**Parcel sorting robot with a tipping tray**

**Who needs it and why**
- A leasing firm hires out fleets of about 300 to parcel depots at peak season.
- Each robot takes one parcel from a feed belt to a floor-level chute and tips it in.
- Hirers load carelessly, lean on parked units and expect repairs on site.

**Volume and cost**
- 2,000 a year.
- Factory cost below €1,300.

**Work**
- Payload 5 kg; 3 m/s; 1.5 m/s² with full load.
- A standard 300 × 200 mm carton lies flat; poly bags also travel.
- Tray slope at least 45°. The discharge edge reaches at least 25 mm beyond the robot's side.
- Tip, release and return within 2 s.
- Chutes lie on both sides of the lanes. The robot may turn round to reach them.

**Fits into**
- Floor grid of 600 mm with a 30 mm code in each cell. The robot turns on the spot inside its cell.
- Passes under feed belts 225 mm above the floor.
- Existing docks: two floor pads 170 mm apart across the lane, 27 V, 36 A.

**Endurance**
- 4 hours' running; recharge in 15 minutes.
- Parcels of 5 kg dropped 100 mm onto the tray.
- Dry indoor floor with paper dust and steps up to 2.5 mm. Moving fleets are fenced off from people.

**Safety and service**
- Stops within 3.5 m from full speed, loaded, also without power.
- One person can lift it: 16 kg at most.
- Wheel or battery changed on site in 20 minutes with hand tools.
- Battery approved for transport to UN 38.3.

**Maker**
- A mobile-robot builder with its own assembly hall and test floor. Contract suppliers cover casting, machining, plastics, rubber, sheet metal, forging, printing, electronics, springs and finishing.

**Design reasoning**

## What the brief loads onto the robot

I size for 13.7 kg, my sum of the pieces, plus 5 kg of parcel: 18.7 kg. The listed mass is 13.7 kg as well: 12 kg would fall 1.7 kg short of that sum. A robot has still to be weighed.

- Starting: 18.7 × 1.5 = 28 N at the tyres.
- Tipping: 5 × 9.81 × 0.15 = 7.4 Nm about the hinge, or about 9 Nm with the tray.
- Abuse: a 5 kg parcel dropped 100 mm, and a person leaning with 800 N.

The 600 mm cell and the 225 mm belt set the outside. A 500 × 384 mm shell with 70 mm corners sweeps a 540 mm circle about the point midway between the wheels. The tray's ends are about 200 mm high.

## Tipping over the side without growing tall

| Question | Chosen | Rejected, and why |
|---|---|---|
| Tray hinge | Under the deck, 150 mm left of centre | Centreline: at 45° the lip would swing down to 21 mm above the floor, through the deck at 131 mm |
| Sides served | Left only | Both: a second hinge and latches, against the cost aim |
| Tilt drive | Crank and link | Gearbox on the hinge: 52 mm across at 105 mm height, it tops out at 131 mm, and the deck's underside is at 128 mm |
| Wheel drive | Motor inside each wheel | Two 106 mm gearmotors inboard leave 52 mm of the 264 mm between the wheel wells; the battery alone is 58 mm wide |
| Uneven floor | Rigid front caster, sprung rear | Two rigid casters can lift the tyres at a step; two sprung ones let the nose dip in a stop |

Two gooseneck arms rise through slots in the deck. At 55.5° the low lip is about 224 mm from the centreline, 32 mm beyond the shell. The tray's side slopes up about 31°, so some 24° of fall remains at the lip. For the 45° asked, the tray's left side must rise by no more than 55.5 − 45 = 10.5°. The lowered lip would reach only 150 + 34 × cos 55.5° + 47 × sin 55.5° − 192 = 16 mm beyond the shell, so the side must also be wider; its width, its gap to the screw heads on the deck's edge and its hold on a parcel in a turn have to be worked out.

## One crank turn per parcel

The crank is 40 mm, the link 90 mm, and the link's pin is 94 mm from the hinge. With the tray down, crank and link are folded at dead centre, so no brake is needed. A turn takes 1 s at 60 rpm; a 0.5 s dwell at the top lets the parcel leave.

On the way up the hinge turns at most about 0.43 times as fast as the crank. Holding the load takes 9 × 0.43 = 4 Nm; with acceleration I estimate 7 Nm. The 50:1 gearmotor gives 0.223 × 50 × 0.8 = 8.9 Nm continuously, and its gearbox is rated at 15 Nm.

The link drives only the rear arm. The 12 mm hinge shaft is cross-pinned to both arms and takes torque to the front one. The crank's slit hub is clamped round shaft and key, so reversals don't hammer the key.

## Wheels that hold their own motors

Each wheel needs 28 × 0.039 / 2 = 0.55 Nm, or about 0.62 Nm with rolling losses. The motor is rated at 0.7 Nm and peaks at 2 Nm. At 3 m/s it needs 15.4 V + 3.5 A × 1.1 Ω = 19.2 V. A pack run down to 20 V leaves only 4% for the bridge's duty limit and the motor's scatter, which have to be worked in.

The axle stands still and is hollow, so the motor cable leaves through it. With 800 N on the middle of the tray, each tyre carries about 450 N, 34.5 mm from the clamp; the 10 mm flats with their 6 mm bore see 15,500 / 137 = 113 MPa. A lean on the tray's left lip puts 800 × 352.5 / 333 + 67 = 914 N on one tyre, or 230 MPa; normalised C45 yields at 305 MPa or more, so the axle holds. An aluminium block and a steel cap grip the flats and take the motor's reaction.

## Keeping the tyres on the floor

The rear caster rides on a 100 mm trailing arm that swings 2° each way, or 115 × sin 2° = 4.0 mm at its wheel. When the front caster climbs 2.5 mm, the rear one must yield 2.5 × 200 / 170 = 2.9 mm. Two springs of 3.3 N/mm press the wheel down with about 26 N at rest and 47 N at the bump stop.

In a hard stop the front caster carries up to about 100 N, against a rating of 25 kg; a person leaning on either end of the tray can overload the caster there. With a parcel aboard and the robot at its 16 kg limit, it may then carry up to 800 + 21 × 9.81 = 1,006 N, so both casters must be rated for that load at rest; their fit in the housings and the strength of posts and swing arm have to be worked out. The front one stands on rigid posts, which keep the distance sensor level.

## Energy, floor codes and wiring

A 15-minute charge decides the battery. At 36 A, 6 Ah takes 10 minutes, so I buy a ten-cell lithium titanate pack whose full voltage suits the 27 V dock. Two copper strips 170 mm apart, 9 mm above the floor, face the pads.

The floor camera sits at the centre of turn and sees 122 × 76 mm. At 3 m/s and 100 frames/s the robot moves 30 mm a frame, so a 30 mm code is whole in three frames.

The wheel drivers' power leads run along the battery's outer face and the long signal leads along its inner face. No cable crosses a moving joint or goes to the cover. Motors, casters, bearings, polymer bushes, sensors, plugs and fasteners are bought.

## Tooling only where 2,000 a year repays it

| Pieces | Material | Process and what it asks |
|---|---|---|
| Tub, cover | PC-ABS | Moulded, 3 mm wall, 1.5° draft, one slide each; the tub's six side holes are drilled in a jig |
| Tray | ABS | Moulded; its sloping sides release by themselves |
| Tyre | TPU | Moulded on the cup, into grooves and a knurl |
| Base plate, tray arms, caster carrier, swing arm | 6061-T6 | Laser-cut plate, then drilled, reamed and tapped |
| Tilt frame, pivot clevis | S235 | Laser-cut, bent, seats reamed in line |
| Link, axle caps | S235 | Laser-cut, then reamed or drilled |
| Crank | C45 | Laser-cut, reamed, broached, milled, slit |
| Axles, hinge shaft, pins | C45 | Turned, fits ground |
| Rotor cups | 11SMnPb30 | Turned; the steel also carries the magnets' flux |
| Motor covers, posts, tray sleeves | 6061-T6 | Turned |
| Axle blocks | 6061-T6 | Milled |
| Tray carrier, brackets, battery stops | 5052-H32 | Laser-cut sheet, bent where needed |
| Wheel shields, contact blocks | Acetal | Laser-cut; the blocks also milled |
| Charge contacts | Copper | Laser-cut, countersunk, nickel plated |
| Reader window; battery pad | Acrylic; foam | Laser-cut; die-cut |
| Circuit boards | FR4 | Etched and reflowed |
| Caster springs | Spring steel | Coiled |

The 6.35 mm base plate is the backbone. I estimate 95 MPa with 800 N on the tray and 110 to 180 MPa in the parcel drop, against a yield of at least 240 MPa. But drops recur, and 6061-T6 endures only about 97 MPa of alternating stress, less at the plate's holes. Its fatigue life and a lean on the tray's side have to be worked out, and the plate thickened if it falls short. A drop test must confirm this.

## Building it and opening it again

The base plate gets its clevis, arm, contacts and battery, then goes into the tub. Axle blocks, shields, hub motors and casters follow. The tilt drive is built on the bench and bolted in. Boards and harness come next, then the cover, and the tray last.

Service reverses this: four tray screws and twelve cover screws open the robot. Two more, a plug and, on the left, a cable grommet free a wheel. The battery comes out once its two straps are open and its own plugs and those of the leads that cross it are pulled.

## Check against the brief

| Target | Verdict |
|---|---|
| 2,000 a year | Processes suit it; assembly time to be worked out |
| Turn within 600 mm | Met: 540 mm |
| Pass under 225 mm | Met: about 200 mm, tray down |
| 16 kg | Estimate 13.7 kg; to be weighed |
| 5 kg, 3 m/s, 1.5 m/s² | Torque met by calculation: 0.62 of 0.7 Nm; full acceleration up to 3 m/s on a run-down pack not shown |
| 300 × 200 mm carton flat | Met: its corners clear the floor's rounded corners by 7 mm |
| 45° slope, 25 mm reach | Slope: 55.5° on the tray's floor, but missed at the lip with 24°; sliding to be tested. Reach met with the steep side only: 32 mm at mid-length, 27 mm at the ends of the level lip; a flatter one of the same width misses it with 16 mm |
| Delivery in 2 s | 1.5 s at full crank speed; starts and stops, and clinging bags, to be tested |
| Both chute sides | Met by turning round |
| 2.5 mm steps | Travel met: 2.9 of 4.0 mm used; the shock on the rigid front caster at 3 m/s to be worked out; a hard start on a step to be tested |
| Floor codes | Three frames by calculation; exposure time against motion blur to be worked out |
| Stop in 3.5 m | 3² / (2 × 1.5) = 3.0 m braked, which leaves 0.17 s to react; 2.3 m estimated without power; to be tested |
| 4 hours | Allows 138 Wh / 4 h = 34 W on average; the duty's draw to be worked out and tested |
| Dock, 15 minutes | Pitch met; the pads' reach up to the strips to be checked; 10 minutes at full current, end of charge to be tested |
| Drop, leaning | To be tested, after the plate's open sums; leaning on a tray end is missed with 25 kg casters |
| Dust | Slot rims and wheel shields fitted; to be tested |
| 20-minute repair | To be tested |
| UN 38.3 | Condition of buying the pack |
| €1,300 | Not costed, which must be done before release; untooled metal parts, one tilt motor and one-sided tipping serve it |

The trade-offs, of which the pinch hazards and the tyres' grip stay open:
- The underside clears the floor by only 9 mm.
- A parcel 80 mm aft uses about 43 of the rear caster's 47 N during a start. Farther aft, the arm meets its bump stop; the tyres' grip there has to be worked out.
- The deck slots stand open while the tray is up, and the closing tray can pinch, so the fence matters, and work inside it must wait for the prop below.
- Without power a raised tray sinks slowly. It can pinch someone who clears a jam or makes a repair, so the robot needs a prop that holds the tray up, even against the tilt drive, whose force close to the crank's upper dead centre has to be worked out.
- Sixteen screws must come out before a wheel or the battery can be changed.

The model below still has the steep tray side and the 25 kg casters, and no prop. I hold back its release until all three are put right and the open sums, cost included, are done.

design.py (build123d, millimetres) builds the pieces and their assembly, and ends with product, the parts list, where each made piece names the folder of its shop programs. Its other words: bodies: what moves as one, the first standing still; joins: how the copies of a body hold; joints: a tree, each at 0 in the pose drawn; stops: copies that meet at the end of a range; loops: pins that close a linkage; rolls: how it runs on the floor; springs: their two ends; cables: drawn only; order: each copy with the way it comes from, and how far; show: about six seconds of the product at work; along: threaded on before the wire is fixed; in_place: wound, tied or threaded where it sits; carries: the load of its use; yearly: how many are made in a year; spec: the ratings, loads, sizes and flows of such a product; drives: what moves each axis; tools: tool points with their payload. Part 1 of 3:

FILE: design.py
"""Low parcel sorting robot: two hub motors, two casters, and a tray that a crank tips over the left side."""
import math
from functools import cache

from build123d import *


# Shell: a tub and a cover, both glossy black
LENGTH, WIDTH, SIDE_FLAT = 500, 384, 240
SIDE_R, CORNER_R, END_R = 300, 70, 450
WALL, DRAFT = 3, 1.5
SKIRT_Z, SEAM_Z, LEDGE_Z, DECK_Z = 10, 64, 70, 131
LEDGE, SHOULDER_R, BILGE_R = 2.5, 22, 7
LAP_H, LAP_PLAY = 3, 0.2
FLUTE_R, FLUTE_DEPTH, FLUTE_Z = 12, 4, 76
FLUTE_X, FLUTE_SIDE_ANGLE, FLUTE_CORNER_ANGLE = 68, 86.5, 43
NICHE_W, NICHE_INSET, NICHE_ANGLE, NICHE_Z = 12, 12, 17, 75  # two narrow flutes in each end, with a bright screw at the foot
NOSE_SLOT, NOSE_SLOT_DEPTH, NOSE_SLOT_Z = (76, 12, 3), 0.8, (55, 83)  # two sunk strips in the nose, below and above the ledge
ARCH_W, ARCH_TOP_W, ARCH_KNEE_Z, ARCH_Z, BROW = 88, 52, 69, 82, 6
HOUSING_Y, HOUSING_T, HOUSING_PLAY, HUB_GAP = 138, 2.5, 0.4, 2  # wheel and caster housings
SHIELD_SCREWS = [(30, 28), (-30, 28)]  # from the axle: two bright heads in the upper corners of each arch
SHIELD_T, SHIELD_GAP, SHIELD_INSET = 2, 1, 1.5  # the dust shield that they hold
REST_D, REST_H = 16, 10
RESTS = [(x, y) for x in (162, -162) for y in (60, -60)]

# Tray: height, half length, half width and corner radius of the dish, and the hollow's inset in walls, which keeps the wall even
TRAY_Z = DECK_Z + REST_H
TRAY_ROWS = [(TRAY_Z, 177, 134, 85, 0.25), (152, 202, 155, 108, 0.25), (170, 227, 185, 142, 0.4), (204, 246, 235, 215, 0.9)]
LIP_Z, LIP_FLAT, SWEEP_END, RIM_LAND = 171, 270, (255, 207), 1.5
ARM_X, TRAY_SCREW_Y, TRAY_PIP_D = 40, (-10, 90), 3.4  # four M5 on 80 x 100
SLEEVE_FLANGE, SLEEVE_D, SLEEVE_PILOT, SLEEVE_PLAY = (18, 1.3), 12, (8, 2), 0.3  # metal sleeves under the tray screws
TRAY_SCREWS = [(x, y) for x in (-ARM_X, ARM_X) for y in TRAY_SCREW_Y]

# Stock sheet and plate
THIN, SHEET, STRIP, PLATE, HEAVY, THICK, SLAB = 1.9, 3.04, 3.42, 4.76, 6.35, 9.53, 19.05

# ISO metric threads: clearance hole, pitch, countersunk head
CLEAR = {3: 3.4, 4: 4.5, 5: 5.5, 6: 6.6}
PITCH = {3: 0.5, 4: 0.7, 5: 0.8, 6: 1}
SUNK_HEAD = {4: 8.96, 5: 11.2}
INSERT_D, INSERT_L = 5, 6

# Drive wheel; z runs outward along the axle from the cup's open end
WHEEL_D, TYRE_Z, TYRE_EDGE_R, TYRE_CROWN = 78, (3, 48), 3, 0.4
AXLE_Z, CUP_Y = WHEEL_D / 2, 141
CUP_D, CUP_RIM_Z, FACE_D, FACE_Z, BOSS_D, BOSS_Z = 62, 48.5, 55, 50, 25, 51.5
TYRE_GROOVE, TYRE_GROOVES_Z, KNURL_Z = (3.15, 1), (10, 38), (14, 26)  # they key the tyre to the cup
BEARING_BORE, BEARING_D, BEARING_W = 12, 28, 8  # 6001-2RS C3
CUP_BORE, CUP_STEP_D, CUP_FLOOR_Z, RELIEF_D, RELIEF = 50, 46, 39.5, 23, 0.7
STATOR_D, STATOR_BORE, STACK_Z, TEETH, POLES, AIR_GAP = 44, 14, (11.5, 35.5), 18, 20, 0.5
YOKE_D, TOOTH_W, SHOE_T, SLOT_W, COIL_HEAD = 22, 2.4, 1.5, 1.6, 3
FLANGE_T, SPIGOT_H, HUB_D, HUB_H = 3, 2, 34, 7.5  # motor cover
HUB_PRESS = 0.025  # 28 P7, with retaining compound: the aluminium hub grows when warm, and its bearing locates the rotor
CUP_PCD, CUP_SCREWS, CUP_TAP, CUP_DRILL = 56, 6, 6.5, 8.5
AXLE_ENDS, AXLE_AF, AXLE_GRIP, COLLAR_D = (-34, 47), 10, 25, 16
AXLE_BORE, AXLE_BORE_L, LEAD_HOLE_D, LEAD_HOLE_Z = 6, 45, 5, 7.5  # cable way
KEY_W, KEY_L, KEY_SEAT, KEY_WAY = 4, 16, 2.5, 1.8  # DIN 6885 A 4 x 4 x 16
RING_BOARD_D, RING_BOARD_BORE, BOARD_SEAT_D, BOARD_T = 46, 16.2, 18.5, 1.6
HEAD_H, HEAD_GAP = 1.1, 0.5  # the encoder chip, and its gap to the ring: 0.2 to 0.7 at the limits, of 0.8 allowed
BOARD_SEAT_Z = SPIGOT_H + HEAD_GAP + HEAD_H  # one flange of the axle sets the gap: the cover's bearing lies on one side, the board on the other
RING_BOARD_Z = BOARD_SEAT_Z + BOARD_T
LEAD_NOTCH, LEAD_PADS_R, LEAD_PITCH, FORMER_GAP = (11, 6), 16, 2, 12
HALL_R, HALL_ANGLES, ENCODER_RING = 21.2, (120, 180, 240), (29, 38, 1.2)
PRESS, SEAT, SLIP, LEAD_IN = 0.03, 0.01, 0.04, 0.5  # interference, bearing seat, clearance, chamfer

# Base plate and axle clamps
# The plate spans between the tyres, and sags 0.2 under 5 kg. It yields at 240 MPa or more:
# 800 N on the tray give 95 MPa, and a hard 5 kg parcel that falls 100 mm gives 110 to 180
BASE_TOP, BASE_T, BASE_INSET, WELL_Y = 22, HEAVY, 10, 132
BASE_Z = BASE_TOP - BASE_T
BASE_WINDOW, BASE_EAR_R = (108, 56, 20), 6  # windows under the four corner boards, where the plate carries little
TUB_SCREWS = [(sx * x, sy * y) for x, y in ((120, 172), (218, 62)) for sx in (1, -1) for sy in (1, -1)]
PILLARS = [(sx * x, y) for x, y in ((192, 112), (192, -112), (61, -158)) for sx in (1, -1)]
HINGE_PILLARS, DECK_PAD_H = [(-68, 168), (-132, 168)], 2  # under two bright heads on the deck's left edge
NICHE_POST_L = NICHE_Z - WALL - BASE_TOP
PILLAR_L, SHELL_BOSS_D, RIB_T, RIB_X, RIB_Y = 100, 10, 1.8, 100, 97
BLOCK_L, BLOCK_W, BLOCK_FOOT, BLOCK_TOP_L, BLOCK_SLOT, CLAMP_GAP = 66, AXLE_GRIP, 7, 40, BEARING_BORE, 0.4
BLOCK_H = AXLE_Z + AXLE_AF / 2 - CLAMP_GAP - BASE_TOP
BLOCK_SEAT = AXLE_Z - AXLE_AF / 2 - BASE_TOP
BLOCK_Y = CUP_Y + AXLE_ENDS[0] + AXLE_GRIP / 2
BLOCK_SCREWS, BLOCK_DOWELS, DOWEL_D, DOWEL_L = [(27, 5), (-27, -5)], [(27, -6), (-27, 6)], 4, 12
CAP_SCREWS, CAP_TAP, CAP_DRILL = [(12.5, 0), (-12.5, 0)], 13, 16

# Tilt drive, as (y, z): a crank-rocker that is folded at dead centre with the tray down
HINGE, CRANK_AXIS, CRANK_R, LINK_L = (150, 105), (58, 75), 40, 90  # crank and link
CRANK_PIN = (CRANK_AXIS[0], CRANK_AXIS[1] - CRANK_R)
WRIST = (CRANK_PIN[0], CRANK_PIN[1] + LINK_L)
GEARBOX_D, GEARBOX_L, MOTOR_D, MOTOR_L = 52, 60, 48, 46
PILOT_D, PILOT_H, GEARBOX_PCD, OUTPUT_D, OUTPUT_L, OUTPUT_SHOULDER = 32, 3, 40, 12, 25, 4  # 52 mm planetary face
FRAME_T, FRAME_Y, FRAME_NOSE_R, FRAME_KNEE_Z = STRIP, (28, 100), 14, 38
CRANK_WASHER = (13, 24, 0, 2.5)  # ISO 7089 M12 on the shaft's shoulder: the shaft ends inside the crank, 2.9 from the link
CRANK_Z = OUTPUT_SHOULDER + CRANK_WASHER[-1]
FRAME_W = 2 * (ARM_X - THICK / 2 + SLAB + CRANK_Z)  # seated on its washer, the crank is flush with the rear arm
FRAME_SCREWS = [(x, y) for x in (-19, 19) for y in (40, 65, 90)]
PROBE_R, PROBE_D, PROBE_L, PROBE_GAP = 35, 8, 30, 1.2  # M8 proximity sensors
GROMMET_AT, GROMMET_HOLE, CABLE_SLOT, ACCESS_D = (84, 44), 11, 6.5, 50
SHAFT_D, SHAFT_GROOVE, SHAFT_END, SPRING_PIN_D = 12, (9, 1.15), 2.5, 4  # DIN 6799 9 grooves
PIN_D, PIN_GROOVE, PIN_COLLAR, PIN_GRIP, PIN_END = 6, (5, 0.75), (9, 1), 9, 1.5  # DIN 6799 5 groove
BUSH_WALL, END_PLAY, HINGE_PLAY, LINK_BUSH_L, HINGE_BUSH_L = 1, 0.2, 0.3, 6, 7
LINK_PLAY = 0.4  # each way on each pin: it takes up the tray's float and the frame's scatter, so nothing pries at the clips
ARM_H, ARM_TIP_Y, ARM_NECK_Y, ARM_HUB_R, ARM_TAP, ARM_DRILL = 18, -22, 100, 12, 12, 15
CRANK_HUB_R, EYE_R, LINK_WAIST = 13, 8.5, 12
CRANK_BOSS, CRANK_LUG, CRANK_SLIT, PINCH_AT = (25, 6), 18, 2, (11.5, 12.5)  # clamping hub
CARRIER_L, CARRIER_Y = 260, (-60, 110)
ARM_SLOT_W, ARM_SLOT_Y, LINK_SLOT_W, LINK_SLOT_Y = 13, (-26, 149), 16, (34, 110)
SLOT_LIP, COVER_PIP_D = 2, 3.8

# Casters
# The front one is rigid: it takes the pitch of any stop (100 N at most), and the nose stays level.
# The rear one rides on a trailing arm, sprung to 26 N at rest and 47 at the bump stop; a start with 5 kg lying 80 aft asks 43
CASTER_X, CASTER_H, CASTER_D, CASTER_W, CASTER_TRAIL = 185, 55, 40, 16, 15
CASTER_PLATE, CASTER_PLATE_T, CASTER_HOLES, CASTER_WELL_D, CASTER_WELL_Z = 44, 2, 32, 78, 46.5
CASTER_PAD, CASTER_CARRIER_TOP = CASTER_PLATE + 4, CASTER_H + THICK
POST_Y, POST_D, POST_SPIGOT_D, POST_SPIGOT, POST_WASHER_T = 52, 20, 15, 5, 5
SWING_L, SWING_W, SWING_BAR_W, SWING_NOSE = 100, 30, 24, 8
SWING = 2  # degrees each way, or 4 at the wheel: the tyres stay down over a 3 mm step, and at the bump stop the tail clears the floor by 5
PIVOT = (SWING_L - CASTER_X, 0, CASTER_H + THICK / 2)
CLEVIS_T, CLEVIS_L, CLEVIS_KNEE, CLEVIS_NOSE_R = STRIP, 42, 16, 10
CLEVIS_W = SWING_W + 2 * (HINGE_PLAY + BUSH_WALL + CLEVIS_T)
CLEVIS_SCREWS, CLEVIS_DOWELS = [(0, 6), (0, -6)], [(0, 15), (0, -15)]
GUIDE_D, GUIDE_L, GUIDE_THREAD_L, GUIDE_HOLE_D = 8, 70, 11, 10.5  # the shoulder screws only hold springs and buffers, and pass freely through the arm
GUIDE_WASHER_T, SEAT_WASHER = 3, (9, 16, 0, 1.6)
GUIDE_Z, SPRING_Z = BASE_TOP + GUIDE_WASHER_T, CASTER_CARRIER_TOP + SEAT_WASHER[-1]
SPRING_D, SPRING_WIRE, SPRING_COILS, SPRING_FREE = 15, 1.6, 8.5, 31.5
SPRING_L = GUIDE_Z + GUIDE_L - SEAT_WASHER[-1] - SPRING_Z
BUMP_D, DROOP_D = 11, 15
BUMP_GAP, DROOP_GAP = ((SWING_L + d / 2) * math.sin(math.radians(SWING)) for d in (BUMP_D, DROOP_D))
BUMP_L, DROOP_L = SPRING_L - BUMP_GAP, CASTER_H - DROOP_GAP - GUIDE_Z

# Battery and charge contacts
BATTERY, BATTERY_Y, PAD, PAD_R, PAD_T = (290, 58, 88), -56, (286, 56), 4, 3
STRAP_X, STRAP_W, STRAP_T, STRAP_SLOT = 100, 20, 1.5, (26, 7, 3)
STOP_W, STOP_FOOT, STOP_H, STOP_SLOT, STOP_SCREWS = 36, 22, 26, 2.5, [(14, 10), (14, -10)]
CONTACT_X, CONTACT_PITCH = -186, 170  # each strip has its own lane, 43 from the casters' sweep and 53 from a tyre
CONTACT, CONTACT_T, CONTACT_HOLES, CONTACT_PLAY = (60, 12), PLATE, [(18, 0), (-18, 0)], 1.5
INSULATOR, INSULATOR_SCREWS, CONTACT_WINDOW = (90, 18, 6), [(37, 0), (-37, 0)], (50, 14)
POCKET_FLOOR, POCKET_PLAY = 1.7, 0.4  # each strip lies in a pocket of its block, 0.5 proud
LUG_REACH, LUG_T, LUG_H, M4_WASHER = 11, 1, 14, (4.3, 9, 0, 0.8)
CONTACT_SLEEVE, CONTACT_BORE = (4.3, 7, 0, 12), 7.3  # the sleeve stands clear of the block, so strip, sleeve and lug close metal to metal
SADDLE, SADDLE_T, SADDLE_REACH, LOOM_POST_L = (13, 16), 2, 12, 70
LOOM_X, LOOM_Y, LOOM_Z = 58, (-14, -104), 103
LOOM_POSTS = [(x, y) for y in LOOM_Y for x in (LOOM_X, -LOOM_X)]

# Sensors and panel parts
# The floor reader looks down a funnel in the tub and sees 122 x 76; rows of height, half length, half width and corner radius
FUNNEL_ROWS, FUNNEL_OPENING = [(SKIRT_Z, 50, 31, 18), (25, 34, 21, 12), (45.5, 21, 20, 19)], (99, 64, 21)
READER_HOLE_D, WINDOW_D, WINDOW_T, WINDOW_Z = 33, 39, 2, FUNNEL_ROWS[-1][0] + HOUSING_T
READER, READER_NOSE, LENS = (40, 40, 30), 7, (14, 8)  # the lens is 4 from the window; a dropped parcel moves it 2.5 at most
SEAL_T, HOOD = 5, (14.5, 20)  # foam rings, squeezed from 7: the outer keeps out dust, the inner the ring light's glare
READER_TOP, READER_SCREW_PITCH, READER_BAR_W, READER_SLOT = BASE_TOP + LOOM_POST_L, 28, 16, 8
RANGER, RANGER_X, RANGER_NOSE = (13, 44, 18), 231, (28, 11)
RANGER_Z = SEAM_Z - 6.5
RANGER_FOOT, RANGER_TAB, RANGER_FEET = 21, 16, [(14, 44), (14, -44)]
RANGER_SCREWS = [(y, RANGER_Z - BASE_TOP) for y in (17, -17)]
PANEL_Z, BUTTON_ANGLE, LAMP_ANGLE = 46, 6, 9.5  # in the tub's tail, clear of the tray; angles along its bow
BUTTON_D, BUTTON_L, BUTTON_NUT, LAMP_D, LAMP_L, LAMP_NUT, PANEL_PLAY = 12, 20, (18, 6), 8, 16, (13, 4), 0.2
ANTENNA, ANTENNA_AT, RADIO_AT = (40, 15, 0.6), (0, -165, ARCH_Z + HOUSING_T), (22, 2)

# Boards: outlines and places; each socket's kind, place and angle
BOARD_L = {"Driver board": 116, "Power board": 116, "Main board": 96}
BOARD_W, BOARD_MARGIN, BOARD_HOLE_D, STANDOFF_D, STANDOFF_L = 64, 4, 3.2, 4.2, 14
BOARD_Z = BASE_Z + STANDOFF_L
BOARDS = {"Driver board-1": (126, 131, 0), "Driver board-2": (126, -131, 180), "Driver board-3": (-126, 131, 0),
          "Power board-1": (-126, -131, 0), "Main board-1": (106, 36, 90)}
CONNECTORS = {"XT60": (15.6, 8.2, 16), "XT30": (10.2, 5.2, 10), "Motor": (18.6, 7.4, 10), "XH5": (14.9, 5.8, 7), "XH3": (9.9, 5.8, 7)}
PLUG_GRIP, POWER_PINS = 6, {"XT60": (7.2, 4.5), "XT30": (5, 1.8)}
SOCKETS = {
    "Driver board": {"J1": ("XT30", 52, -12, 90), "J2": ("Motor", 0, -25, 0), "J3": ("XH5", -52, 10, 90)},
    "Power board": {"J1": ("XT60", -50, 12, 90), "J2": ("XT60", -50, -12, 270), "J3": ("XT30", 52, 15, 90), "J4": ("XT30", 52, 1, 90),
                    "J5": ("XT30", 52, -13, 90), "J6": ("XH5", 34, 27, 0), "J7": ("XH3", -12, -27, 0), "J8": ("XH3", 2, -27, 0)},
    "Main board": {"J1": ("XH5", -30, 26, 0), "J2": ("XH5", -12, 26, 0), "J3": ("XH3", 4, 26, 0), "J4": ("XH3", 17, 26, 0),
                   "J5": ("XH5", -42, 9, 90), "J6": ("XH5", -42, -10, 90), "J7": ("XH5", -20, -26, 0), "J8": ("XH5", 42, -10, 90),
                   "J9": ("XH3", -3, -26, 0)},
}


def apex(a, b, from_a, from_b):
    """The point to the right of the line a-b at the given distances from its ends."""
    a, b = Vector(a), Vector(b)
    span = (b - a).length
    angle = math.degrees(math.acos((span ** 2 + from_a ** 2 - from_b ** 2) / (2 * span * from_a)))
    return a + (b - a).normalized().rotate(Axis.Z, -angle) * from_a


def lean(height, angle=DRAFT):
    return height * math.tan(math.radians(angle))


def polar(radius, angle):
    return radius * math.cos(math.radians(angle)), radius * math.sin(math.radians(angle))


def grid(dx, dy):
    return [(sx * dx / 2, sy * dy / 2) for sx in (1, -1) for sy in (1, -1)]


def level(z):
    return Plane.XY.offset(z)


def board_holes(name):
    return grid(BOARD_L[name] - 2 * BOARD_MARGIN, BOARD_W - 2 * BOARD_MARGIN)


UP, DOWN = (Align.CENTER, Align.CENTER, Align.MIN), (Align.CENTER, Align.CENTER, Align.MAX)
SIDE_CENTRE, END_CENTRE = Vector(SIDE_FLAT / 2, WIDTH / 2 - SIDE_R), Vector(LENGTH / 2 - END_R, 0)
CORNER_CENTRE = apex(SIDE_CENTRE, END_CENTRE, SIDE_R - CORNER_R, END_R - CORNER_R)
WRIST_UP = apex(HINGE, CRANK_AXIS, math.dist(HINGE, WRIST), LINK_L + CRANK_R)
CRANK_UP = (WRIST_UP - Vector(CRANK_AXIS)).normalized()
TILT = (WRIST_UP - Vector(HINGE)).get_angle(Vector(WRIST) - Vector(HINGE))  # 55.5 degrees
TOP_CENTRE = 360 - CRANK_UP.get_angle(Vector(0, -1))  # the crank's turn to full tilt
PROBES = [tuple(Vector(CRANK_AXIS) + way * PROBE_R)[:2] for way in (Vector(0, -1), CRANK_UP)]
GEARBOX_SCREWS = [polar(GEARBOX_PCD / 2, 45 + 90 * k) for k in range(4)]
COVER_SCREWS = [polar(CUP_PCD / 2, 360 / CUP_SCREWS * k) for k in range(CUP_SCREWS)]

BLOCK_AT = [Pos(0, side * BLOCK_Y, BASE_TOP) for side in (1, -1)]
STOP_AT = [Pos(0, BATTERY_Y, BASE_TOP) * Rot(Z=turn) * Pos(BATTERY[0] / 2, 0) for turn in (0, 180)]
CLEVIS_AT = Pos(PIVOT[0], 0, BASE_TOP) * Rot(Z=90)
NICHE_AT = [Rot(Z=turn) * Pos(END_CENTRE) * Rot(Z=side * NICHE_ANGLE) * Pos(END_R - NICHE_INSET, 0) for turn in (0, 180) for side in (1, -1)]
CONTACT_AT = [Pos(CONTACT_X, side * CONTACT_PITCH / 2) for side in (1, -1)]
SHIELD_AT = [Rot(Z=turn) * Pos(0, -HOUSING_Y - lean(AXLE_Z - SKIRT_Z), AXLE_Z) * Rot(X=90 + DRAFT) for turn in (180, 0)]
BUTTON_AT, LAMP_AT = (Pos(-END_CENTRE.X, 0, PANEL_Z) * Rot(Z=180 + angle) * Pos(END_R - lean(SEAM_Z - PANEL_Z), 0) * Rot(Y=90 + DRAFT)
                      for angle in (BUTTON_ANGLE, LAMP_ANGLE))
SHIELD_SCREW_AT = [at * Pos(*point) for at in SHIELD_AT for point in SHIELD_SCREWS]
TUB_SIDE_HOLES = [(BUTTON_AT, BUTTON_D + PANEL_PLAY), (LAMP_AT, LAMP_D + PANEL_PLAY), *[(at, CLEAR[4]) for at in SHIELD_SCREW_AT]]
READER_SCREWS = grid(READER_SCREW_PITCH, READER_SCREW_PITCH)
RANGER_AT = Pos(RANGER_X, 0, BASE_TOP) * Rot(Z=180)


def spots(places, points):
    """Where points of placed pieces lie in plan."""
    return [tuple((place * Pos(*point)).position)[:2] for place in places for point in points]


BRACKET_SCREWS = spots([RANGER_AT], RANGER_FEET) + spots(STOP_AT, STOP_SCREWS)
CONTACT_BLOCK_SCREWS, CONTACT_SCREWS, TERMINALS = (spots(CONTACT_AT, points) for points in (INSULATOR_SCREWS, CONTACT_HOLES, [(0, 0)]))
POSTS, GUIDES = ([(x, y) for y in (POST_Y, -POST_Y)] for x in (CASTER_X, -CASTER_X))
NICHES = spots(NICHE_AT, [(0, 0)])
BASE_THREADS = {4: PILLARS + HINGE_PILLARS + NICHES + LOOM_POSTS + BRACKET_SCREWS + CONTACT_BLOCK_SCREWS + TUB_SCREWS,
                5: spots(BLOCK_AT, BLOCK_SCREWS) + FRAME_SCREWS + spots([CLEVIS_AT], CLEVIS_SCREWS), 6: POSTS + GUIDES}
DOWELS = spots(BLOCK_AT, BLOCK_DOWELS) + spots([CLEVIS_AT], CLEVIS_DOWELS)
BOARD_AT = {name: Pos(x, y, BOARD_Z) * Rot(Z=turn) for name, (x, y, turn) in BOARDS.items()}
STANDOFFS = [spot for name, at in BOARD_AT.items() for spot in spots([at], board_holes(name[:-2]))]


# ---------------------------------------------------------------- shell and tray

def plan(inset):
    """The shell's outline from above: flat sides, long arcs, round corners and bowed ends."""
    to_side, to_end = (CORNER_CENTRE - SIDE_CENTRE).normalized(), (CORNER_CENTRE - END_CENTRE).normalized()
    flat = Vector(SIDE_FLAT / 2, WIDTH / 2 - inset)
    side, end = (CORNER_CENTRE + way * (CORNER_R - inset) for way in (to_side, to_end))
    with BuildSketch() as outline:
        with BuildLine():
            RadiusArc(flat, side, SIDE_R - inset)
            RadiusArc(side, end, CORNER_R - inset)
            mirror(about=Plane.XZ)
            RadiusArc(end, (end.X, -end.Y), END_R - inset)
            mirror(about=Plane.YZ)
            for y in (flat.Y, -flat.Y):
                Line((-flat.X, y), (flat.X, y))
        make_face()
    return outline.sketch


def hull(rows):
    """A solid through rows of (height, inset) of the plan."""
    with BuildPart() as body:
        loft([level(z) * plan(inset) for z, inset in rows], ruled=True)
    return body.part


def arch(grow, foot_z=SEAM_Z):
    """The wheel opening seen from the side, grown all round."""
    foot, knee, top = ARCH_W / 2 + lean(ARCH_KNEE_Z - foot_z), ARCH_W / 2, ARCH_TOP_W / 2
    half = [(foot + grow, foot_z), (knee + grow, ARCH_KNEE_Z + grow / 2), (top + grow / 3, ARCH_Z + grow)]
    with BuildSketch() as outline:
        Polygon(*half, *[(-x, z) for x, z in reversed(half)], align=None)
        fillet(outline.vertices().filter_by(lambda v: v.Y > SEAM_Z + 1), 8)
    return outline.sketch


def brows(grow, inset):
    """The ledge where it arches over both wheels."""
    with BuildPart() as body:
        extrude(Plane.XZ * arch(grow), WIDTH / 2, both=True)
        add(hull([(SEAM_Z, inset), (DECK_Z, inset + lean(DECK_Z - SEAM_Z))]), mode=Mode.INTERSECT)
    return body.part


def flutes():
    """The axes of the twelve flutes in plan."""
    out = FLUTE_R - FLUTE_DEPTH - LEDGE
    quarter = [Vector(FLUTE_X, WIDTH / 2 + out), SIDE_CENTRE + Vector(polar(SIDE_R + out, FLUTE_SIDE_ANGLE)),
               CORNER_CENTRE + Vector(polar(CORNER_R + out, FLUTE_CORNER_ANGLE))]
    return [(sx * p.X, sy * p.Y) for p in quarter for sx in (1, -1) for sy in (1, -1)]


def niches(wall):
    """The narrow flutes in both ends, deep enough for a driver to reach their screws."""
    with BuildPart() as body:
        with BuildSketch(level(NICHE_Z - wall)), Locations(*[at * Pos(NICHE_INSET / 2, 0) for at in NICHE_AT]):
            SlotCenterToCenter(NICHE_INSET, NICHE_W + 2 * wall)
        extrude(amount=DECK_Z - NICHE_Z + WALL, taper=-DRAFT)
    return body.part


def nose_slot(z):
    """The room of a sunk strip, from its floor out through the nose."""
    floor = NOSE_SLOT_DEPTH + lean(abs(z - SEAM_Z)) + LEDGE * (z > LEDGE_Z)
    with BuildPart() as body:
        with BuildSketch(Plane.YZ.offset(LENGTH / 2 - floor - WALL)), Locations((0, z)):
            RectangleRounded(*NOSE_SLOT)
        extrude(amount=CORNER_R, taper=-DRAFT)
        add(hull([(SKIRT_Z, floor), (DECK_Z, floor)]), mode=Mode.SUBTRACT)
    return body.part


@cache
def cover_body(wall):
    """The cover's outside, or with a wall the room under it."""
    knee, top = LEDGE_Z - 0.4 * wall, DECK_Z - wall
    rim = wall + lean(knee - SEAM_Z)
    with BuildPart() as body:
        add(hull([(SEAM_Z, wall), (knee, rim), (knee + LEDGE, rim + LEDGE), (top, rim + LEDGE + lean(top - knee - LEDGE))]))
        fillet(body.edges().group_by(Axis.Z)[-1], SHOULDER_R - wall)
        with Locations(level(FLUTE_Z - wall)), Locations(*flutes()):
            Cone(FLUTE_R + wall, FLUTE_R + wall + lean(DECK_Z - FLUTE_Z), DECK_Z - FLUTE_Z, align=UP, mode=Mode.SUBTRACT)
        add(niches(wall), mode=Mode.SUBTRACT)
        add(brows(BROW - wall, wall))
    return body.part


def deck_slots(grow):
    """For the arms and the link; they stand open while the tray is up, so the fleet works behind a fence."""
    with BuildSketch() as slots:
        with Locations(*[(x, sum(ARM_SLOT_Y) / 2) for x in (ARM_X, -ARM_X)]):
            Rectangle(ARM_SLOT_W + 2 * grow, ARM_SLOT_Y[1] - ARM_SLOT_Y[0] + 2 * grow)
        with Locations((LINK_SLOT_W / 2 - ARM_X, sum(LINK_SLOT_Y) / 2)):
            Rectangle(LINK_SLOT_W + 2 * grow, LINK_SLOT_Y[1] - LINK_SLOT_Y[0] + 2 * grow)
        fillet(slots.vertices(), 3 + grow / 2)
    return slots.sketch


def slot_lips():
    """Raised rims keep the deck's dust and drips out of the slots."""
    with BuildPart() as lips:
        extrude(level(DECK_Z) * deck_slots(SLOT_LIP), SLOT_LIP)
    return lips.part


def deck_pads():
    """Level seats for the two screw heads at the deck's edge."""
    with BuildPart() as pads:
        with BuildSketch(level(DECK_Z - WALL / 2)), Locations(*HINGE_PILLARS):
            Circle(SHELL_BOSS_D / 2)
        extrude(amount=DECK_PAD_H + WALL / 2, taper=DRAFT)
    return pads.part


def make_cover():
    under = DECK_Z - WALL
    with BuildPart() as cover:
        add(cover_body(0))
        add(slot_lips())
        add(deck_pads())
        add(nose_slot(NOSE_SLOT_Z[1]), mode=Mode.SUBTRACT)
        with Locations(level(DECK_Z)):  # the sprue's pip
            Cylinder(COVER_PIP_D / 2, SLOT_LIP, align=UP)
        add(cover_body(WALL), mode=Mode.SUBTRACT)
        rebate = (WALL - LAP_PLAY) / 2
        add(hull([(SEAM_Z, rebate), (SEAM_Z + LAP_H + LAP_PLAY, rebate + lean(LAP_H))]), mode=Mode.SUBTRACT)
        extrude(Plane.XZ * arch(0), WIDTH, both=True, mode=Mode.SUBTRACT)
        with BuildSketch(level(under)):  # bosses for the pillars and the rests
            with Locations(*PILLARS, *HINGE_PILLARS, *RESTS):
                Circle(SHELL_BOSS_D / 2)
        extrude(amount=BASE_TOP + PILLAR_L - under, taper=DRAFT)
        extrude(level(under) * deck_slots(lean(WALL + SLOT_LIP)), WALL + SLOT_LIP, taper=DRAFT, mode=Mode.SUBTRACT)
        with Locations(level(DECK_Z)):
            with Locations(*PILLARS):
                CounterSinkHole(CLEAR[4] / 2, SUNK_HEAD[4] / 2, 12, 90)
            with Locations(*RESTS):
                Hole(INSERT_D / 2, 12)
            with Locations(*HINGE_PILLARS):
                Hole(CLEAR[4] / 2, 12)
        with Locations(level(NICHE_Z)), Locations(*NICHES):
            Hole(CLEAR[4] / 2, WALL)
    return cover.part


@cache
def tub_body(wall):
    """The tub's outside, or with a wall the room in it."""
    with BuildPart() as body:
        add(hull([(SKIRT_Z + wall, wall + lean(SEAM_Z - SKIRT_Z - wall)), (SEAM_Z, wall)]))
        fillet(body.edges().group_by(Axis.Z)[0], BILGE_R - wall)
    return body.part


def wheel_housings(wall):
    """The hollows of both wheel housings, or with a wall their outsides."""
    back, foot_z = HOUSING_Y - wall, SKIRT_Z + wall
    with BuildPart() as body:
        extrude(Plane.XZ * arch(wall, foot_z), WIDTH / 2 + WALL, dir=(0, 1, 0))
        with BuildSketch(Plane.YZ):
            Polygon((0, SKIRT_Z), (back, SKIRT_Z), (back + lean(DECK_Z - SKIRT_Z), DECK_Z), (0, DECK_Z), align=None)
        extrude(amount=ARCH_W, both=True, mode=Mode.SUBTRACT)
        mirror(about=Plane.XZ)
    return body.part


def caster_housings(wall):
    """The hollows of both caster housings, or with a wall their outsides"""
    with BuildPart() as body:
        with BuildSketch(level(SKIRT_Z + wall)), GridLocations(2 * CASTER_X, 0, 2, 1):
            Circle(CASTER_WELL_D / 2 + wall)
        extrude(amount=CASTER_WELL_Z - SKIRT_Z, taper=DRAFT)
        fillet(body.edges().group_by(Axis.Z)[-1], 3 + wall)
    return body.part


def funnel(wall):
    """The hollow that the floor reader looks down, or with a wall its outside"""
    with BuildPart() as body:
        for (z, half_length, half_width, radius), lift in zip(FUNNEL_ROWS, (0.4, 0.4, 1)):
            with BuildSketch(level(z + lift * wall)):
                RectangleRounded(2 * (half_length + wall), 2 * (half_width + wall), radius + wall)
        loft(ruled=True)
    return body.part


def wheel_wells():
    """The room for wheels and casters, with gateways for the hub motors and hatches for the casters' plates."""
    r = CUP_D / 2 + HUB_GAP
    side, foot = Vector(polar(r, DRAFT)) + Vector(0, AXLE_Z), r + lean(AXLE_Z - SKIRT_Z)
    with BuildPart() as body:
        with BuildSketch(Plane.XZ.offset(WELL_Y)):
            with BuildLine():
                ThreePointArc(side, (0, AXLE_Z + r), (-side.X, side.Y))
                Polyline((-side.X, side.Y), (-foot, SKIRT_Z), (foot, SKIRT_Z), side)
            make_face()
        extrude(amount=BOSS_Z)
        mirror(about=Plane.XZ)
        add(wheel_housings(0))
        add(caster_housings(0))
        with BuildSketch(level(CASTER_WELL_Z)), GridLocations(2 * CASTER_X, 0, 2, 1):
            RectangleRounded(CASTER_PLATE + 2, CASTER_PLATE + 2, 6)
        extrude(amount=HOUSING_T)
    return body.part


def moulded_tub():
    """The tub as it leaves the mould, before its side holes are drilled."""
    floor, tongue, clear = SKIRT_Z + WALL, (WALL + LAP_PLAY) / 2, WALL + HOUSING_PLAY
    lap = hull([(SEAM_Z, tongue), (SEAM_Z + LAP_H, tongue + lean(LAP_H))])
    with BuildPart() as housings:
        add(tub_body(WALL / 2))
        add(lap)
        add(hull([(SEAM_Z, clear), (DECK_Z, clear + lean(DECK_Z - SEAM_Z))]))
        add(wheel_housings(HOUSING_T), mode=Mode.INTERSECT)
    with BuildPart() as ribs:
        with BuildSketch(level(floor)):
            with GridLocations(0, 2 * RIB_Y, 1, 2):
                Rectangle(LENGTH, RIB_T)
        extrude(amount=BASE_Z - floor, taper=1)
        with BuildSketch(level(floor)):
            with GridLocations(2 * RIB_X, WIDTH / 2 + RIB_Y, 2, 2):
                Rectangle(RIB_T, WIDTH / 2 - RIB_Y)
        extrude(amount=BASE_Z - floor, taper=1)
        add(tub_body(WALL / 2), mode=Mode.INTERSECT)
    with BuildPart() as tub:
        add(tub_body(0))
        add(lap)
        add(tub_body(WALL), mode=Mode.SUBTRACT)
        add(hull([(SEAM_Z, WALL), (SEAM_Z + LAP_H, WALL - lean(LAP_H))]), mode=Mode.SUBTRACT)
        add(ribs.part)
        add(housings.part)
        add(caster_housings(HOUSING_T))
        add(wheel_wells(), mode=Mode.SUBTRACT)
        add(funnel(HOUSING_T))
        add(funnel(0), mode=Mode.SUBTRACT)
        with BuildSketch(level(floor)):  # bosses under the base plate
            with Locations(*TUB_SCREWS):
                Circle(SHELL_BOSS_D / 2)
        extrude(amount=BASE_Z - floor, taper=DRAFT)
        with Locations(*on_level(SKIRT_Z, TUB_SCREWS, FLIP)):
            CounterSinkHole(CLEAR[4] / 2, SUNK_HEAD[4] / 2, BASE_Z - SKIRT_Z, 90)
        with BuildSketch(level(WINDOW_Z)):  # seat of the reader's window
            Circle(WINDOW_D / 2 + 0.2 + RIB_T)
            Circle(WINDOW_D / 2 + 0.2, mode=Mode.SUBTRACT)
        extrude(amount=WINDOW_T)
        with Locations(level(WINDOW_Z)):
            Hole(READER_HOLE_D / 2, HOUSING_T)
        with BuildSketch(level(SKIRT_Z)), Locations(*CONTACT_AT):  # openings for the charge contacts
            SlotOverall(INSULATOR[0] + CONTACT_PLAY, INSULATOR[1] + CONTACT_PLAY)
        extrude(amount=WALL, mode=Mode.SUBTRACT)
        with BuildSketch(level(RANGER_Z - RANGER_NOSE[1] / 2 - 0.5)):  # notch for the distance sensor
            with Locations((LENGTH / 2, 0)):
                Rectangle(4 * WALL, RANGER_NOSE[0] + 1)
        extrude(amount=RANGER[2], taper=-DRAFT, mode=Mode.SUBTRACT)
        add(nose_slot(NOSE_SLOT_Z[0]), mode=Mode.SUBTRACT)
    return tub.part


def make_tub():
    with BuildPart() as tub:
        add(moulded_tub())
        for at, d in TUB_SIDE_HOLES:  # for button, lamp and shield screws
            with Locations(at):
                Hole(d / 2, WALL + 1)
    return tub.part


def shield_outline():
    """A horseshoe about the axle, which fills the arch and closes the gateway round the hub motor."""
    gateway = CUP_D + 2 * SHIELD_GAP
    with BuildSketch() as outline:
        add(Pos(0, -AXLE_Z) * arch(-SHIELD_INSET, SKIRT_Z + SHIELD_INSET))
        Circle(gateway / 2, mode=Mode.SUBTRACT)
        Rectangle(gateway, AXLE_Z, align=(Align.CENTER, Align.MAX), mode=Mode.SUBTRACT)
        with Locations(*SHIELD_SCREWS):
            Circle(CLEAR[4] / 2, mode=Mode.SUBTRACT)
    return outline.sketch


def make_wheel_shield():
    return plate(shield_outline(), SHIELD_T)


@cache
def dish(wall):
    """The tray's outside, or with a wall its hollow."""
    with BuildPart() as body:
        for z, half_length, half_width, radius, share in TRAY_ROWS:
            inset = share * wall
            with BuildSketch(level(z + wall)):
                RectangleRounded(2 * (half_length - inset), 2 * (half_width - inset), radius - inset)
        loft()
    return body.part


def over_rim():
    """All that lies above the tray's rim: level along the lips, sweeping up at both ends."""
    x, z = SWEEP_END
    with BuildPart() as body:
        with BuildSketch(Plane.XZ):
            with BuildLine():
                TangentArc((LIP_FLAT / 2, LIP_Z), SWEEP_END, tangent=(1, 0))
                Polyline(SWEEP_END, (LENGTH, z), (LENGTH, 2 * z), (0, 2 * z))
                mirror(about=Plane.YZ)
                Line((-LIP_FLAT / 2, LIP_Z), (LIP_FLAT / 2, LIP_Z))
            make_face()
        extrude(amount=WIDTH, both=True)
    return body.part


def tray_body():
    """The dish up to its rim, where an upright land blunts the edge."""
    with BuildPart() as body:
        add(dish(0))
        add(Pos(Z=-RIM_LAND) * over_rim(), mode=Mode.SUBTRACT)
        for face in body.faces().filter_by(lambda f: f.normal_at().Z > 0.5):
            add(Solid.extrude(face, Vector(0, 0, RIM_LAND)))
    return body.part


def make_tray():
    with BuildPart() as tray:
        add(tray_body())
        add(dish(WALL), mode=Mode.SUBTRACT)
        with BuildSketch(level(TRAY_Z)):  # the sprue's pip
            Circle(TRAY_PIP_D / 2)
        extrude(amount=-SHEET, taper=DRAFT)
        with Locations(level(TRAY_Z + WALL)), Locations(*TRAY_SCREWS):
            CounterBoreHole((SLEEVE_D + SLEEVE_PLAY) / 2, (SLEEVE_FLANGE[0] + SLEEVE_PLAY) / 2, SLEEVE_FLANGE[1], WALL)
    return tray.part


def tray_sleeve_outside():
    """From the pilot in the carrier, over the shoulder that takes the screw's force, to the flange flush with the tray's floor."""
    (flange, flange_t), (pilot, pilot_l) = SLEEVE_FLANGE, SLEEVE_PILOT
    tip = -WALL - pilot_l
    return [(pilot / 2 - 0.3, tip), (pilot / 2, tip + 0.3), (pilot / 2, -WALL), (SLEEVE_D / 2, -WALL), (SLEEVE_D / 2, -flange_t),
            (flange / 2, -flange_t), (flange / 2, 0)]


def make_tray_sleeve():
    outside = tray_sleeve_outside()
    with BuildPart() as sleeve:
        add(turned([(0, outside[0][1]), *outside, (0, 0)]))
        CounterSinkHole(CLEAR[5] / 2, SUNK_HEAD[5] / 2, counter_sink_angle=90)
    return sleeve.part


# ---------------------------------------------------------------- chassis

def plate(outline, thickness):
    with BuildPart() as piece:
        extrude(outline, thickness, dir=(0, 0, 1))
    return piece.part


def turned(profile):
    """A solid of revolution about z from points (radius, z)."""
    with BuildPart() as piece:
        with BuildSketch(Plane.XZ):
            Polygon(*profile, align=None)
        revolve(axis=Axis.Z)
    return piece.part


def ring(bore, outside, z0, z1):
    return turned([(bore / 2, z0), (outside / 2, z0), (outside / 2, z1), (bore / 2, z1)])


def bend(t, y0, y1):
    """A square bend with an inside radius of one thickness; its outer corner lies on the y axis."""
    with BuildPart() as piece:
        with BuildSketch(Plane.XZ.offset(-y1)):
            with Locations((2 * t, 2 * t)):
                Circle(2 * t)
                Circle(t, mode=Mode.SUBTRACT)
            Rectangle(2 * t, 2 * t, align=Align.MIN, mode=Mode.INTERSECT)
        extrude(amount=y1 - y0)
    return piece.part


def angle_bracket(foot, leg, spans):
    with BuildPart() as bracket:
        extrude(foot, THIN, dir=(0, 0, 1))
        for span in spans:
            add(bend(THIN, *span))
        extrude(Plane.YZ * leg, THIN, dir=(1, 0, 0))
    return bracket.part


def bracket_faces(width, foot_length, height, foot_holes, leg_holes=(), tab=None, gateway=0, slot=0):
    """Foot, leg and bend spans of an angle; with a tab width it stands on two feet."""
    spans = [(-width / 2, tab - width / 2), (width / 2 - tab, width / 2)] if tab else [(-width / 2, width / 2)]
    with BuildSketch() as foot:
        for y0, y1 in spans:
            with Locations((2 * THIN, y0)):
                Rectangle(foot_length - 2 * THIN, y1 - y0, align=Align.MIN)
        fillet(foot.vertices().group_by(Axis.X)[-1], 4)
        with Locations(*foot_holes):
            if slot:
                SlotCenterToCenter(slot, CLEAR[4], mode=Mode.SUBTRACT)
            else:
                Circle(CLEAR[4] / 2, mode=Mode.SUBTRACT)
    with BuildSketch() as leg:
        with Locations((0, 2 * THIN)):
            Rectangle(width, height - 2 * THIN, align=(Align.CENTER, Align.MIN))
        fillet(leg.vertices().group_by(Axis.Y)[-1], 4)
        if tab:
            RectangleRounded(width - 2 * tab, 2 * gateway, 4, mode=Mode.SUBTRACT)
        for hole in leg_holes:
            with Locations(hole):
                Circle(CLEAR[3] / 2, mode=Mode.SUBTRACT)
    return foot.sketch, leg.sketch, spans


def ranger_bracket_faces():
    middle = RANGER_Z - BASE_TOP
    return bracket_faces(2 * RANGER_FEET[0][1] + RANGER_TAB, RANGER_FOOT, middle + RANGER[2] / 2, RANGER_FEET, RANGER_SCREWS,
                         RANGER_TAB, middle - RANGER[2] / 2)


def battery_stop_faces():
    return bracket_faces(STOP_W, STOP_FOOT, STOP_H, STOP_SCREWS, slot=STOP_SLOT)


def reader_bracket_outline():
    """A bridge between the inner loom posts, with a pad that the reader hangs from and a slot for its cable."""
    with BuildSketch() as outline:
        with Locations((0, LOOM_Y[0])):
            Rectangle(2 * LOOM_X + READER_BAR_W, READER_BAR_W)
        Rectangle(*READER[:2])
        fillet(outline.vertices(), 4)
        SlotCenterPoint((0, READER[1] / 2), (0, 0), READER_SLOT, mode=Mode.SUBTRACT)
        for places, size in ((READER_SCREWS, 3), (LOOM_POSTS[:2], 4)):
            with Locations(*places):
                Circle(CLEAR[size] / 2, mode=Mode.SUBTRACT)
    return outline.sketch


def make_reader_bracket():
    return plate(reader_bracket_outline(), SHEET)


def make_ranger_bracket():
    return angle_bracket(*ranger_bracket_faces())


def make_battery_stop():
    return angle_bracket(*battery_stop_faces())


def base_outline():
    with BuildSketch() as outline:
        add(plan(BASE_INSET))
        with Locations(*NICHES):
            Circle(BASE_EAR_R)
        fillet(outline.vertices().filter_by(lambda v: any(abs(math.dist((v.X, v.Y), at) - BASE_EAR_R) < 0.01 for at in NICHES)), 2)
        with GridLocations(0, 2 * WELL_Y + WHEEL_D, 1, 2):
            RectangleRounded(ARCH_W + 4 * WALL, WHEEL_D, 5, mode=Mode.SUBTRACT)
        with GridLocations(2 * CASTER_X, 0, 2, 1):
            Circle(CASTER_WELL_D / 2 + HOUSING_T + 0.5, mode=Mode.SUBTRACT)
        RectangleRounded(*FUNNEL_OPENING, mode=Mode.SUBTRACT)
        with Locations(*CONTACT_AT):
            RectangleRounded(*CONTACT_WINDOW, 4, mode=Mode.SUBTRACT)
        with Locations((0, BATTERY_Y)), GridLocations(2 * STRAP_X, BATTERY[1] + STRAP_SLOT[1], 2, 2):
            RectangleRounded(*STRAP_SLOT, mode=Mode.SUBTRACT)
        with Locations(*[(x, y) for name, (x, y, _) in BOARDS.items() if name != "Main board-1"]):
            RectangleRounded(*BASE_WINDOW, mode=Mode.SUBTRACT)
    return outline.sketch


def make_base_plate():
    with BuildPart() as base:
        extrude(base_outline(), BASE_T, dir=(0, 0, 1))
        for d, places in ((DOWEL_D, DOWELS), (STANDOFF_D, STANDOFFS), *BASE_THREADS.items()):
            with Locations(*places):
                Hole(d / 2)
    return base.part


def carrier_outline():
    """The plate that carries the front caster."""
    with BuildSketch() as outline:
        waist, end = CASTER_PAD / 2, POST_D / 2 + 2
        half = [(end, -POST_Y - end), (waist, -waist), (waist, waist), (end, POST_Y + end)]
        Polygon(*half, *[(-x, -y) for x, y in half], align=None)
        fillet(outline.vertices(), 8)
    return outline.sketch


def make_caster_carrier():
    with BuildPart() as carrier:
        extrude(carrier_outline(), THICK)
        with Locations(Plane.XY.rotated((180, 0, 0))), GridLocations(0, 2 * POST_Y, 1, 2):
            CounterSinkHole(POST_SPIGOT_D / 2, POST_SPIGOT_D / 2 + LEAD_IN, counter_sink_angle=90)
        with Locations(*grid(CASTER_HOLES, CASTER_HOLES)):
            Hole(5 / 2)  # M5
    return carrier.part


def swing_arm_outline():
    """A pad for the rear caster, a bar across for the springs, and a neck forward to the pivot."""
    with BuildSketch() as outline:
        Rectangle(CASTER_PAD, CASTER_PAD)
        Rectangle(SWING_BAR_W, 2 * POST_Y + SWING_BAR_W)
        Rectangle(SWING_L + SWING_NOSE, SWING_W, align=(Align.MIN, Align.CENTER))
        fillet(outline.vertices().filter_by(lambda v: v.X < SWING_L), 4)
        fillet(outline.vertices().group_by(Axis.X)[-1], 2)
    return outline.sketch


def make_swing_arm():
    with BuildPart() as arm:
        extrude(swing_arm_outline(), THICK)
        with GridLocations(0, 2 * POST_Y, 1, 2):
            Hole(GUIDE_HOLE_D / 2)
        with Locations(*grid(CASTER_HOLES, CASTER_HOLES)):
            Hole(5 / 2)  # M5
        with Locations(Pos(SWING_L, SWING_W / 2, THICK / 2) * Rot(X=-90)):  # 6 H7
            CounterSinkHole(PIN_D / 2, PIN_D / 2 + LEAD_IN, SWING_W, 90)
    return arm.part


CLEVIS_EYE = (0, PIVOT[2] - BASE_TOP)


def clevis_cheek_outline():
    """One cheek of the swing arm's clevis, as (y, z), from its bend upward."""
    half = [(CLEVIS_L / 2, 2 * CLEVIS_T), (CLEVIS_L / 2, CLEVIS_KNEE), (CLEVIS_NOSE_R - 2, CLEVIS_EYE[1] + CLEVIS_NOSE_R)]
    with BuildSketch() as cheek:
        Polygon(*half, *[(-y, z) for y, z in reversed(half)], align=None)
        fillet(cheek.vertices().group_by(Axis.Y)[-1], CLEVIS_NOSE_R - 2)
    return cheek.sketch


def clevis_floor_outline():
    with BuildSketch() as floor:
        Rectangle(CLEVIS_W - 4 * CLEVIS_T, CLEVIS_L)
        with Locations(*CLEVIS_SCREWS):
            Circle(CLEAR[5] / 2, mode=Mode.SUBTRACT)
    return floor.sketch


def make_pivot_clevis():
    with BuildPart() as clevis:
        with Locations((-CLEVIS_W / 2, 0)):
            add(bend(CLEVIS_T, -CLEVIS_L / 2, CLEVIS_L / 2))
        extrude(Plane.YZ.offset(-CLEVIS_W / 2) * clevis_cheek_outline(), CLEVIS_T, dir=(1, 0, 0))
        mirror(about=Plane.YZ)
        extrude(clevis_floor_outline(), CLEVIS_T)
        with Locations(*CLEVIS_DOWELS):
            Hole(DOWEL_D / 2)
        with Locations(across(0, *CLEVIS_EYE)):  # 8 H7, reamed in line
            Hole(PIN_D / 2 + BUSH_WALL)
    return clevis.part


PIVOT_CLIP_Y = SWING_W / 2 + LINK_BUSH_L + 2 * HINGE_PLAY
PIVOT_HALF = PIVOT_CLIP_Y + PIN_GROOVE[1] + PIN_END

def make_pivot_pin():
    with BuildPart() as pin:
        Cylinder((PIN_D - SLIP) / 2, 2 * PIVOT_HALF)
        chamfer(pin.edges().filter_by(GeomType.CIRCLE), LEAD_IN)
        for z in (PIVOT_CLIP_Y, -PIVOT_CLIP_Y - PIN_GROOVE[1]):
            add(ring(PIN_GROOVE[0], 2 * PIN_D, z, z + PIN_GROOVE[1]), mode=Mode.SUBTRACT)
    return pin.part


def caster_post_profile():
    height, spigot = CASTER_H - BASE_TOP, (POST_SPIGOT_D - 2 * SLIP) / 2
    top = height + POST_SPIGOT
    return [(spigot - LEAD_IN, top), (spigot, top - LEAD_IN), (spigot, height), (POST_D / 2, height), (POST_D / 2, 0)]


def make_caster_post():
    outside = caster_post_profile()
    return turned([(CLEAR[6] / 2, outside[0][1]), *outside, (CLEAR[6] / 2, 0)])


def make_battery_pad():
    with BuildPart() as pad:
        with BuildSketch():
            RectangleRounded(*PAD, PAD_R)
        extrude(amount=PAD_T)
    return pad.part


def window_outline():
    with BuildSketch() as outline:
        Circle(WINDOW_D / 2)
    return outline.sketch


def make_reader_window():
    return plate(window_outline(), WINDOW_T)


def insulator_outline():
    with BuildSketch() as outline:
        SlotOverall(*INSULATOR[:2])
    return outline.sketch


def make_contact_block():
    with BuildPart() as block:
        extrude(insulator_outline(), INSULATOR[2])
        with BuildSketch(level(POCKET_FLOOR)):
            SlotOverall(CONTACT[0] + POCKET_PLAY, CONTACT[1] + POCKET_PLAY)
        extrude(amount=INSULATOR[2], mode=Mode.SUBTRACT)
        Hole(CONTACT_BORE / 2)  # for the brass sleeve that carries the current
        with Locations(*CONTACT_HOLES):
            Hole(CLEAR[4] / 2)
        with Locations(level(INSULATOR[2])), Locations(*INSULATOR_SCREWS):
            CounterSinkHole(CLEAR[4] / 2, SUNK_HEAD[4] / 2, counter_sink_angle=90)
    return block.part


def contact_outline():
    with BuildSketch() as outline:
        SlotOverall(*CONTACT)
    return outline.sketch


def make_charge_contact():
    with BuildPart() as contact:
        extrude(contact_outline(), CONTACT_T)
        with Locations(level(CONTACT_T)), Locations((0, 0), *CONTACT_HOLES):
            CounterSinkHole(CLEAR[4] / 2, SUNK_HEAD[4] / 2, counter_sink_angle=90)
    return contact.part


def make_board(name):
    """The blank of a main, power or driver board."""
    with BuildPart() as board:
        with BuildSketch():
            RectangleRounded(BOARD_L[name], BOARD_W, 3)
            with Locations(*board_holes(name)):
                Circle(BOARD_HOLE_D / 2, mode=Mode.SUBTRACT)
            for kind, x, y, turn in SOCKETS[name].values():
                if kind in POWER_PINS:
                    pitch, hole = POWER_PINS[kind]
                    with Locations(Pos(x, y) * Rot(Z=turn)), GridLocations(pitch, 0, 2, 1):
                        Circle(hole / 2, mode=Mode.SUBTRACT)
        extrude(amount=BOARD_T)
    return board.part


# ---------------------------------------------------------------- hub motors

def make_axle_block():
    half = [(BLOCK_L / 2, 0), (BLOCK_L / 2, BLOCK_FOOT), (BLOCK_TOP_L / 2, BLOCK_FOOT), (BLOCK_TOP_L / 2, BLOCK_H)]
    with BuildPart() as block:
        with BuildSketch(Plane.XZ):
            Polygon(*half, *[(-x, z) for x, z in reversed(half)], align=None)
        extrude(amount=BLOCK_W / 2, both=True)
        with Locations((0, 0, BLOCK_SEAT)):
            Box(BLOCK_SLOT, BLOCK_W, BLOCK_H, align=UP, mode=Mode.SUBTRACT)
        chamfer(block.edges().filter_by(Axis.Y).group_by(Axis.Z)[-1].sort_by(Axis.X)[1:3], LEAD_IN)
        with Locations(*BLOCK_SCREWS):
            Hole(CLEAR[5] / 2)
        with Locations(*BLOCK_DOWELS):
            Hole(DOWEL_D / 2)
        with Locations(level(BLOCK_H)), Locations(*CAP_SCREWS):
            Hole(5 / 2, CAP_TAP)  # M5
            Hole((5 - PITCH[5]) / 2, CAP_DRILL)
    return block.part


def cap_outline():
    with BuildSketch() as outline:
        RectangleRounded(BLOCK_TOP_L + 2, BLOCK_W - 2, 3)
    return outline.sketch


def make_axle_cap():
    with BuildPart() as cap:
        extrude(cap_outline(), THICK)
        with Locations(*CAP_SCREWS):
            Hole(CLEAR[5] / 2)
    return cap.part


def axle_outer_half(stock=0):
    """From the outer end: bearing seat, stator seat, collar, and the flange that the sensor board lies on. This bearing floats on g6."""
    seat, stator, collar = (BEARING_BORE - SEAT) / 2 + stock, (STATOR_BORE + PRESS) / 2 + stock, COLLAR_D / 2
    end, shoulder = AXLE_ENDS[1], CUP_FLOOR_Z - END_PLAY
    return [(seat - LEAD_IN, end), (seat, end - LEAD_IN), (seat, shoulder), (stator - 0.3, shoulder), (stator, shoulder - 1), (stator, STACK_Z[0]),
            (collar - 0.3, STACK_Z[0]), (collar, STACK_Z[0] - 0.3), (collar, BOARD_SEAT_Z), (BOARD_SEAT_D / 2, BOARD_SEAT_Z)]


def axle_inner_half(stock=0):
    """From the cable end: shank, bearing seat, shoulder, flange. This bearing is pressed on m5 against the shoulder, and locates the rotor."""
    seat, shank, collar = (BEARING_BORE + SEAT) / 2 + stock, (BEARING_BORE - SLIP) / 2, COLLAR_D / 2
    end, step, relief = AXLE_ENDS[0], SPIGOT_H - BEARING_W, SPIGOT_H + 0.3
    return [(shank - LEAD_IN, end), (shank, end + LEAD_IN), (shank, step - 1), (seat, step), (seat, SPIGOT_H), (collar, SPIGOT_H),
            (collar, relief), (BOARD_SEAT_D / 2, relief)]


def make_axle():
    with BuildPart() as axle:
        add(turned([(0, AXLE_ENDS[1]), *axle_outer_half(), *axle_inner_half()[::-1], (0, AXLE_ENDS[0])]))
        with Locations(level(AXLE_ENDS[0])):
            Cylinder(AXLE_BORE / 2, AXLE_BORE_L, align=UP, mode=Mode.SUBTRACT)
            with GridLocations(0, AXLE_AF + 4, 1, 2):
                Box(BEARING_BORE, 4, AXLE_GRIP, align=UP, mode=Mode.SUBTRACT)
        with BuildSketch(Plane.YZ), Locations((0, LEAD_HOLE_Z)):
            Circle(LEAD_HOLE_D / 2)
        extrude(amount=COLLAR_D, mode=Mode.SUBTRACT)
        with BuildSketch(Plane.YZ.offset(STATOR_BORE / 2 - KEY_SEAT)), Locations((0, sum(STACK_Z) / 2)):
            SlotOverall(KEY_L, KEY_W, rotation=90)
        extrude(amount=KEY_W, mode=Mode.SUBTRACT)
    return axle.part


def cup_outside():
    """From the boss on the bright face to the open end."""
    return [(BOSS_D / 2 - LEAD_IN, BOSS_Z), (BOSS_D / 2, BOSS_Z - LEAD_IN), (BOSS_D / 2, FACE_Z), (FACE_D / 2, FACE_Z), (CUP_D / 2, CUP_RIM_Z),
            (CUP_D / 2, 0.3), (CUP_D / 2 - 0.3, 0)]


def cup_inside():
    """From the open end: magnet seat, floor, bearing seat, relief for the inner ring."""
    seat, foot = (BEARING_D - SEAT) / 2, CUP_FLOOR_Z + BEARING_W
    return [(CUP_BORE / 2 + LEAD_IN, 0), (CUP_BORE / 2, LEAD_IN), (CUP_BORE / 2, STACK_Z[1]), (CUP_STEP_D / 2, STACK_Z[1]),
            (CUP_STEP_D / 2, CUP_FLOOR_Z), (seat + LEAD_IN, CUP_FLOOR_Z), (seat, CUP_FLOOR_Z + LEAD_IN), (seat, foot), (RELIEF_D / 2, foot)]


def tyre_keys():
    """The grooves round the cup, which the tyre fills. A knurled band between them takes the torque; it isn't drawn"""
    width, depth = TYRE_GROOVE
    return [ring(CUP_D - 2 * depth, CUP_D, z, z + width) for z in TYRE_GROOVES_Z]


def make_rotor_cup():
    bottom = CUP_FLOOR_Z + BEARING_W + RELIEF
    with BuildPart() as cup:
        add(turned([(0, BOSS_Z), *cup_outside(), *cup_inside(), (RELIEF_D / 2, bottom), (0, bottom)]))
        add(tyre_keys(), mode=Mode.SUBTRACT)
        with Locations(*COVER_SCREWS):
            Hole(3 / 2, CUP_TAP)  # M3
            Hole((3 - PITCH[3]) / 2, CUP_DRILL)
    return cup.part


def make_tyre():
    with BuildPart() as tyre:
        with BuildSketch(Plane.XZ) as section:
            (inner, outer), edge = TYRE_Z, WHEEL_D / 2 - TYRE_CROWN
            Polygon((CUP_D / 2, inner), (edge, inner), (WHEEL_D / 2, (inner + outer) / 2), (edge, outer), (CUP_D / 2, outer), align=None)
            fillet(section.vertices().group_by(Axis.X)[1], TYRE_EDGE_R)
        revolve(axis=Axis.Z)
        add(tyre_keys())
    return tyre.part


def motor_cover_outside():
    """From the spigot over the flange to the hub."""
    spigot = (CUP_BORE - SLIP) / 2
    return [(spigot - LEAD_IN, SPIGOT_H), (spigot, SPIGOT_H - LEAD_IN), (spigot, 0), (CUP_D / 2, 0), (CUP_D / 2, 0.3 - FLANGE_T),
            (CUP_D / 2 - 0.3, -FLANGE_T), (HUB_D / 2, -FLANGE_T), (HUB_D / 2, LEAD_IN - HUB_H), (HUB_D / 2 - LEAD_IN, -HUB_H)]


def motor_cover_inside():
    """From the recess that centres the encoder ring, through the bearing seat."""
    seat, foot = (BEARING_D - HUB_PRESS) / 2, SPIGOT_H - BEARING_W
    recess, floor = ENCODER_RING[1] / 2 + SLIP, SPIGOT_H - ENCODER_RING[2]
    return [(recess + 0.3, SPIGOT_H), (recess, SPIGOT_H - 0.3), (recess, floor), (seat + LEAD_IN, floor), (seat, floor - LEAD_IN), (seat, foot),
            (RELIEF_D / 2, foot), (RELIEF_D / 2, -HUB_H)]
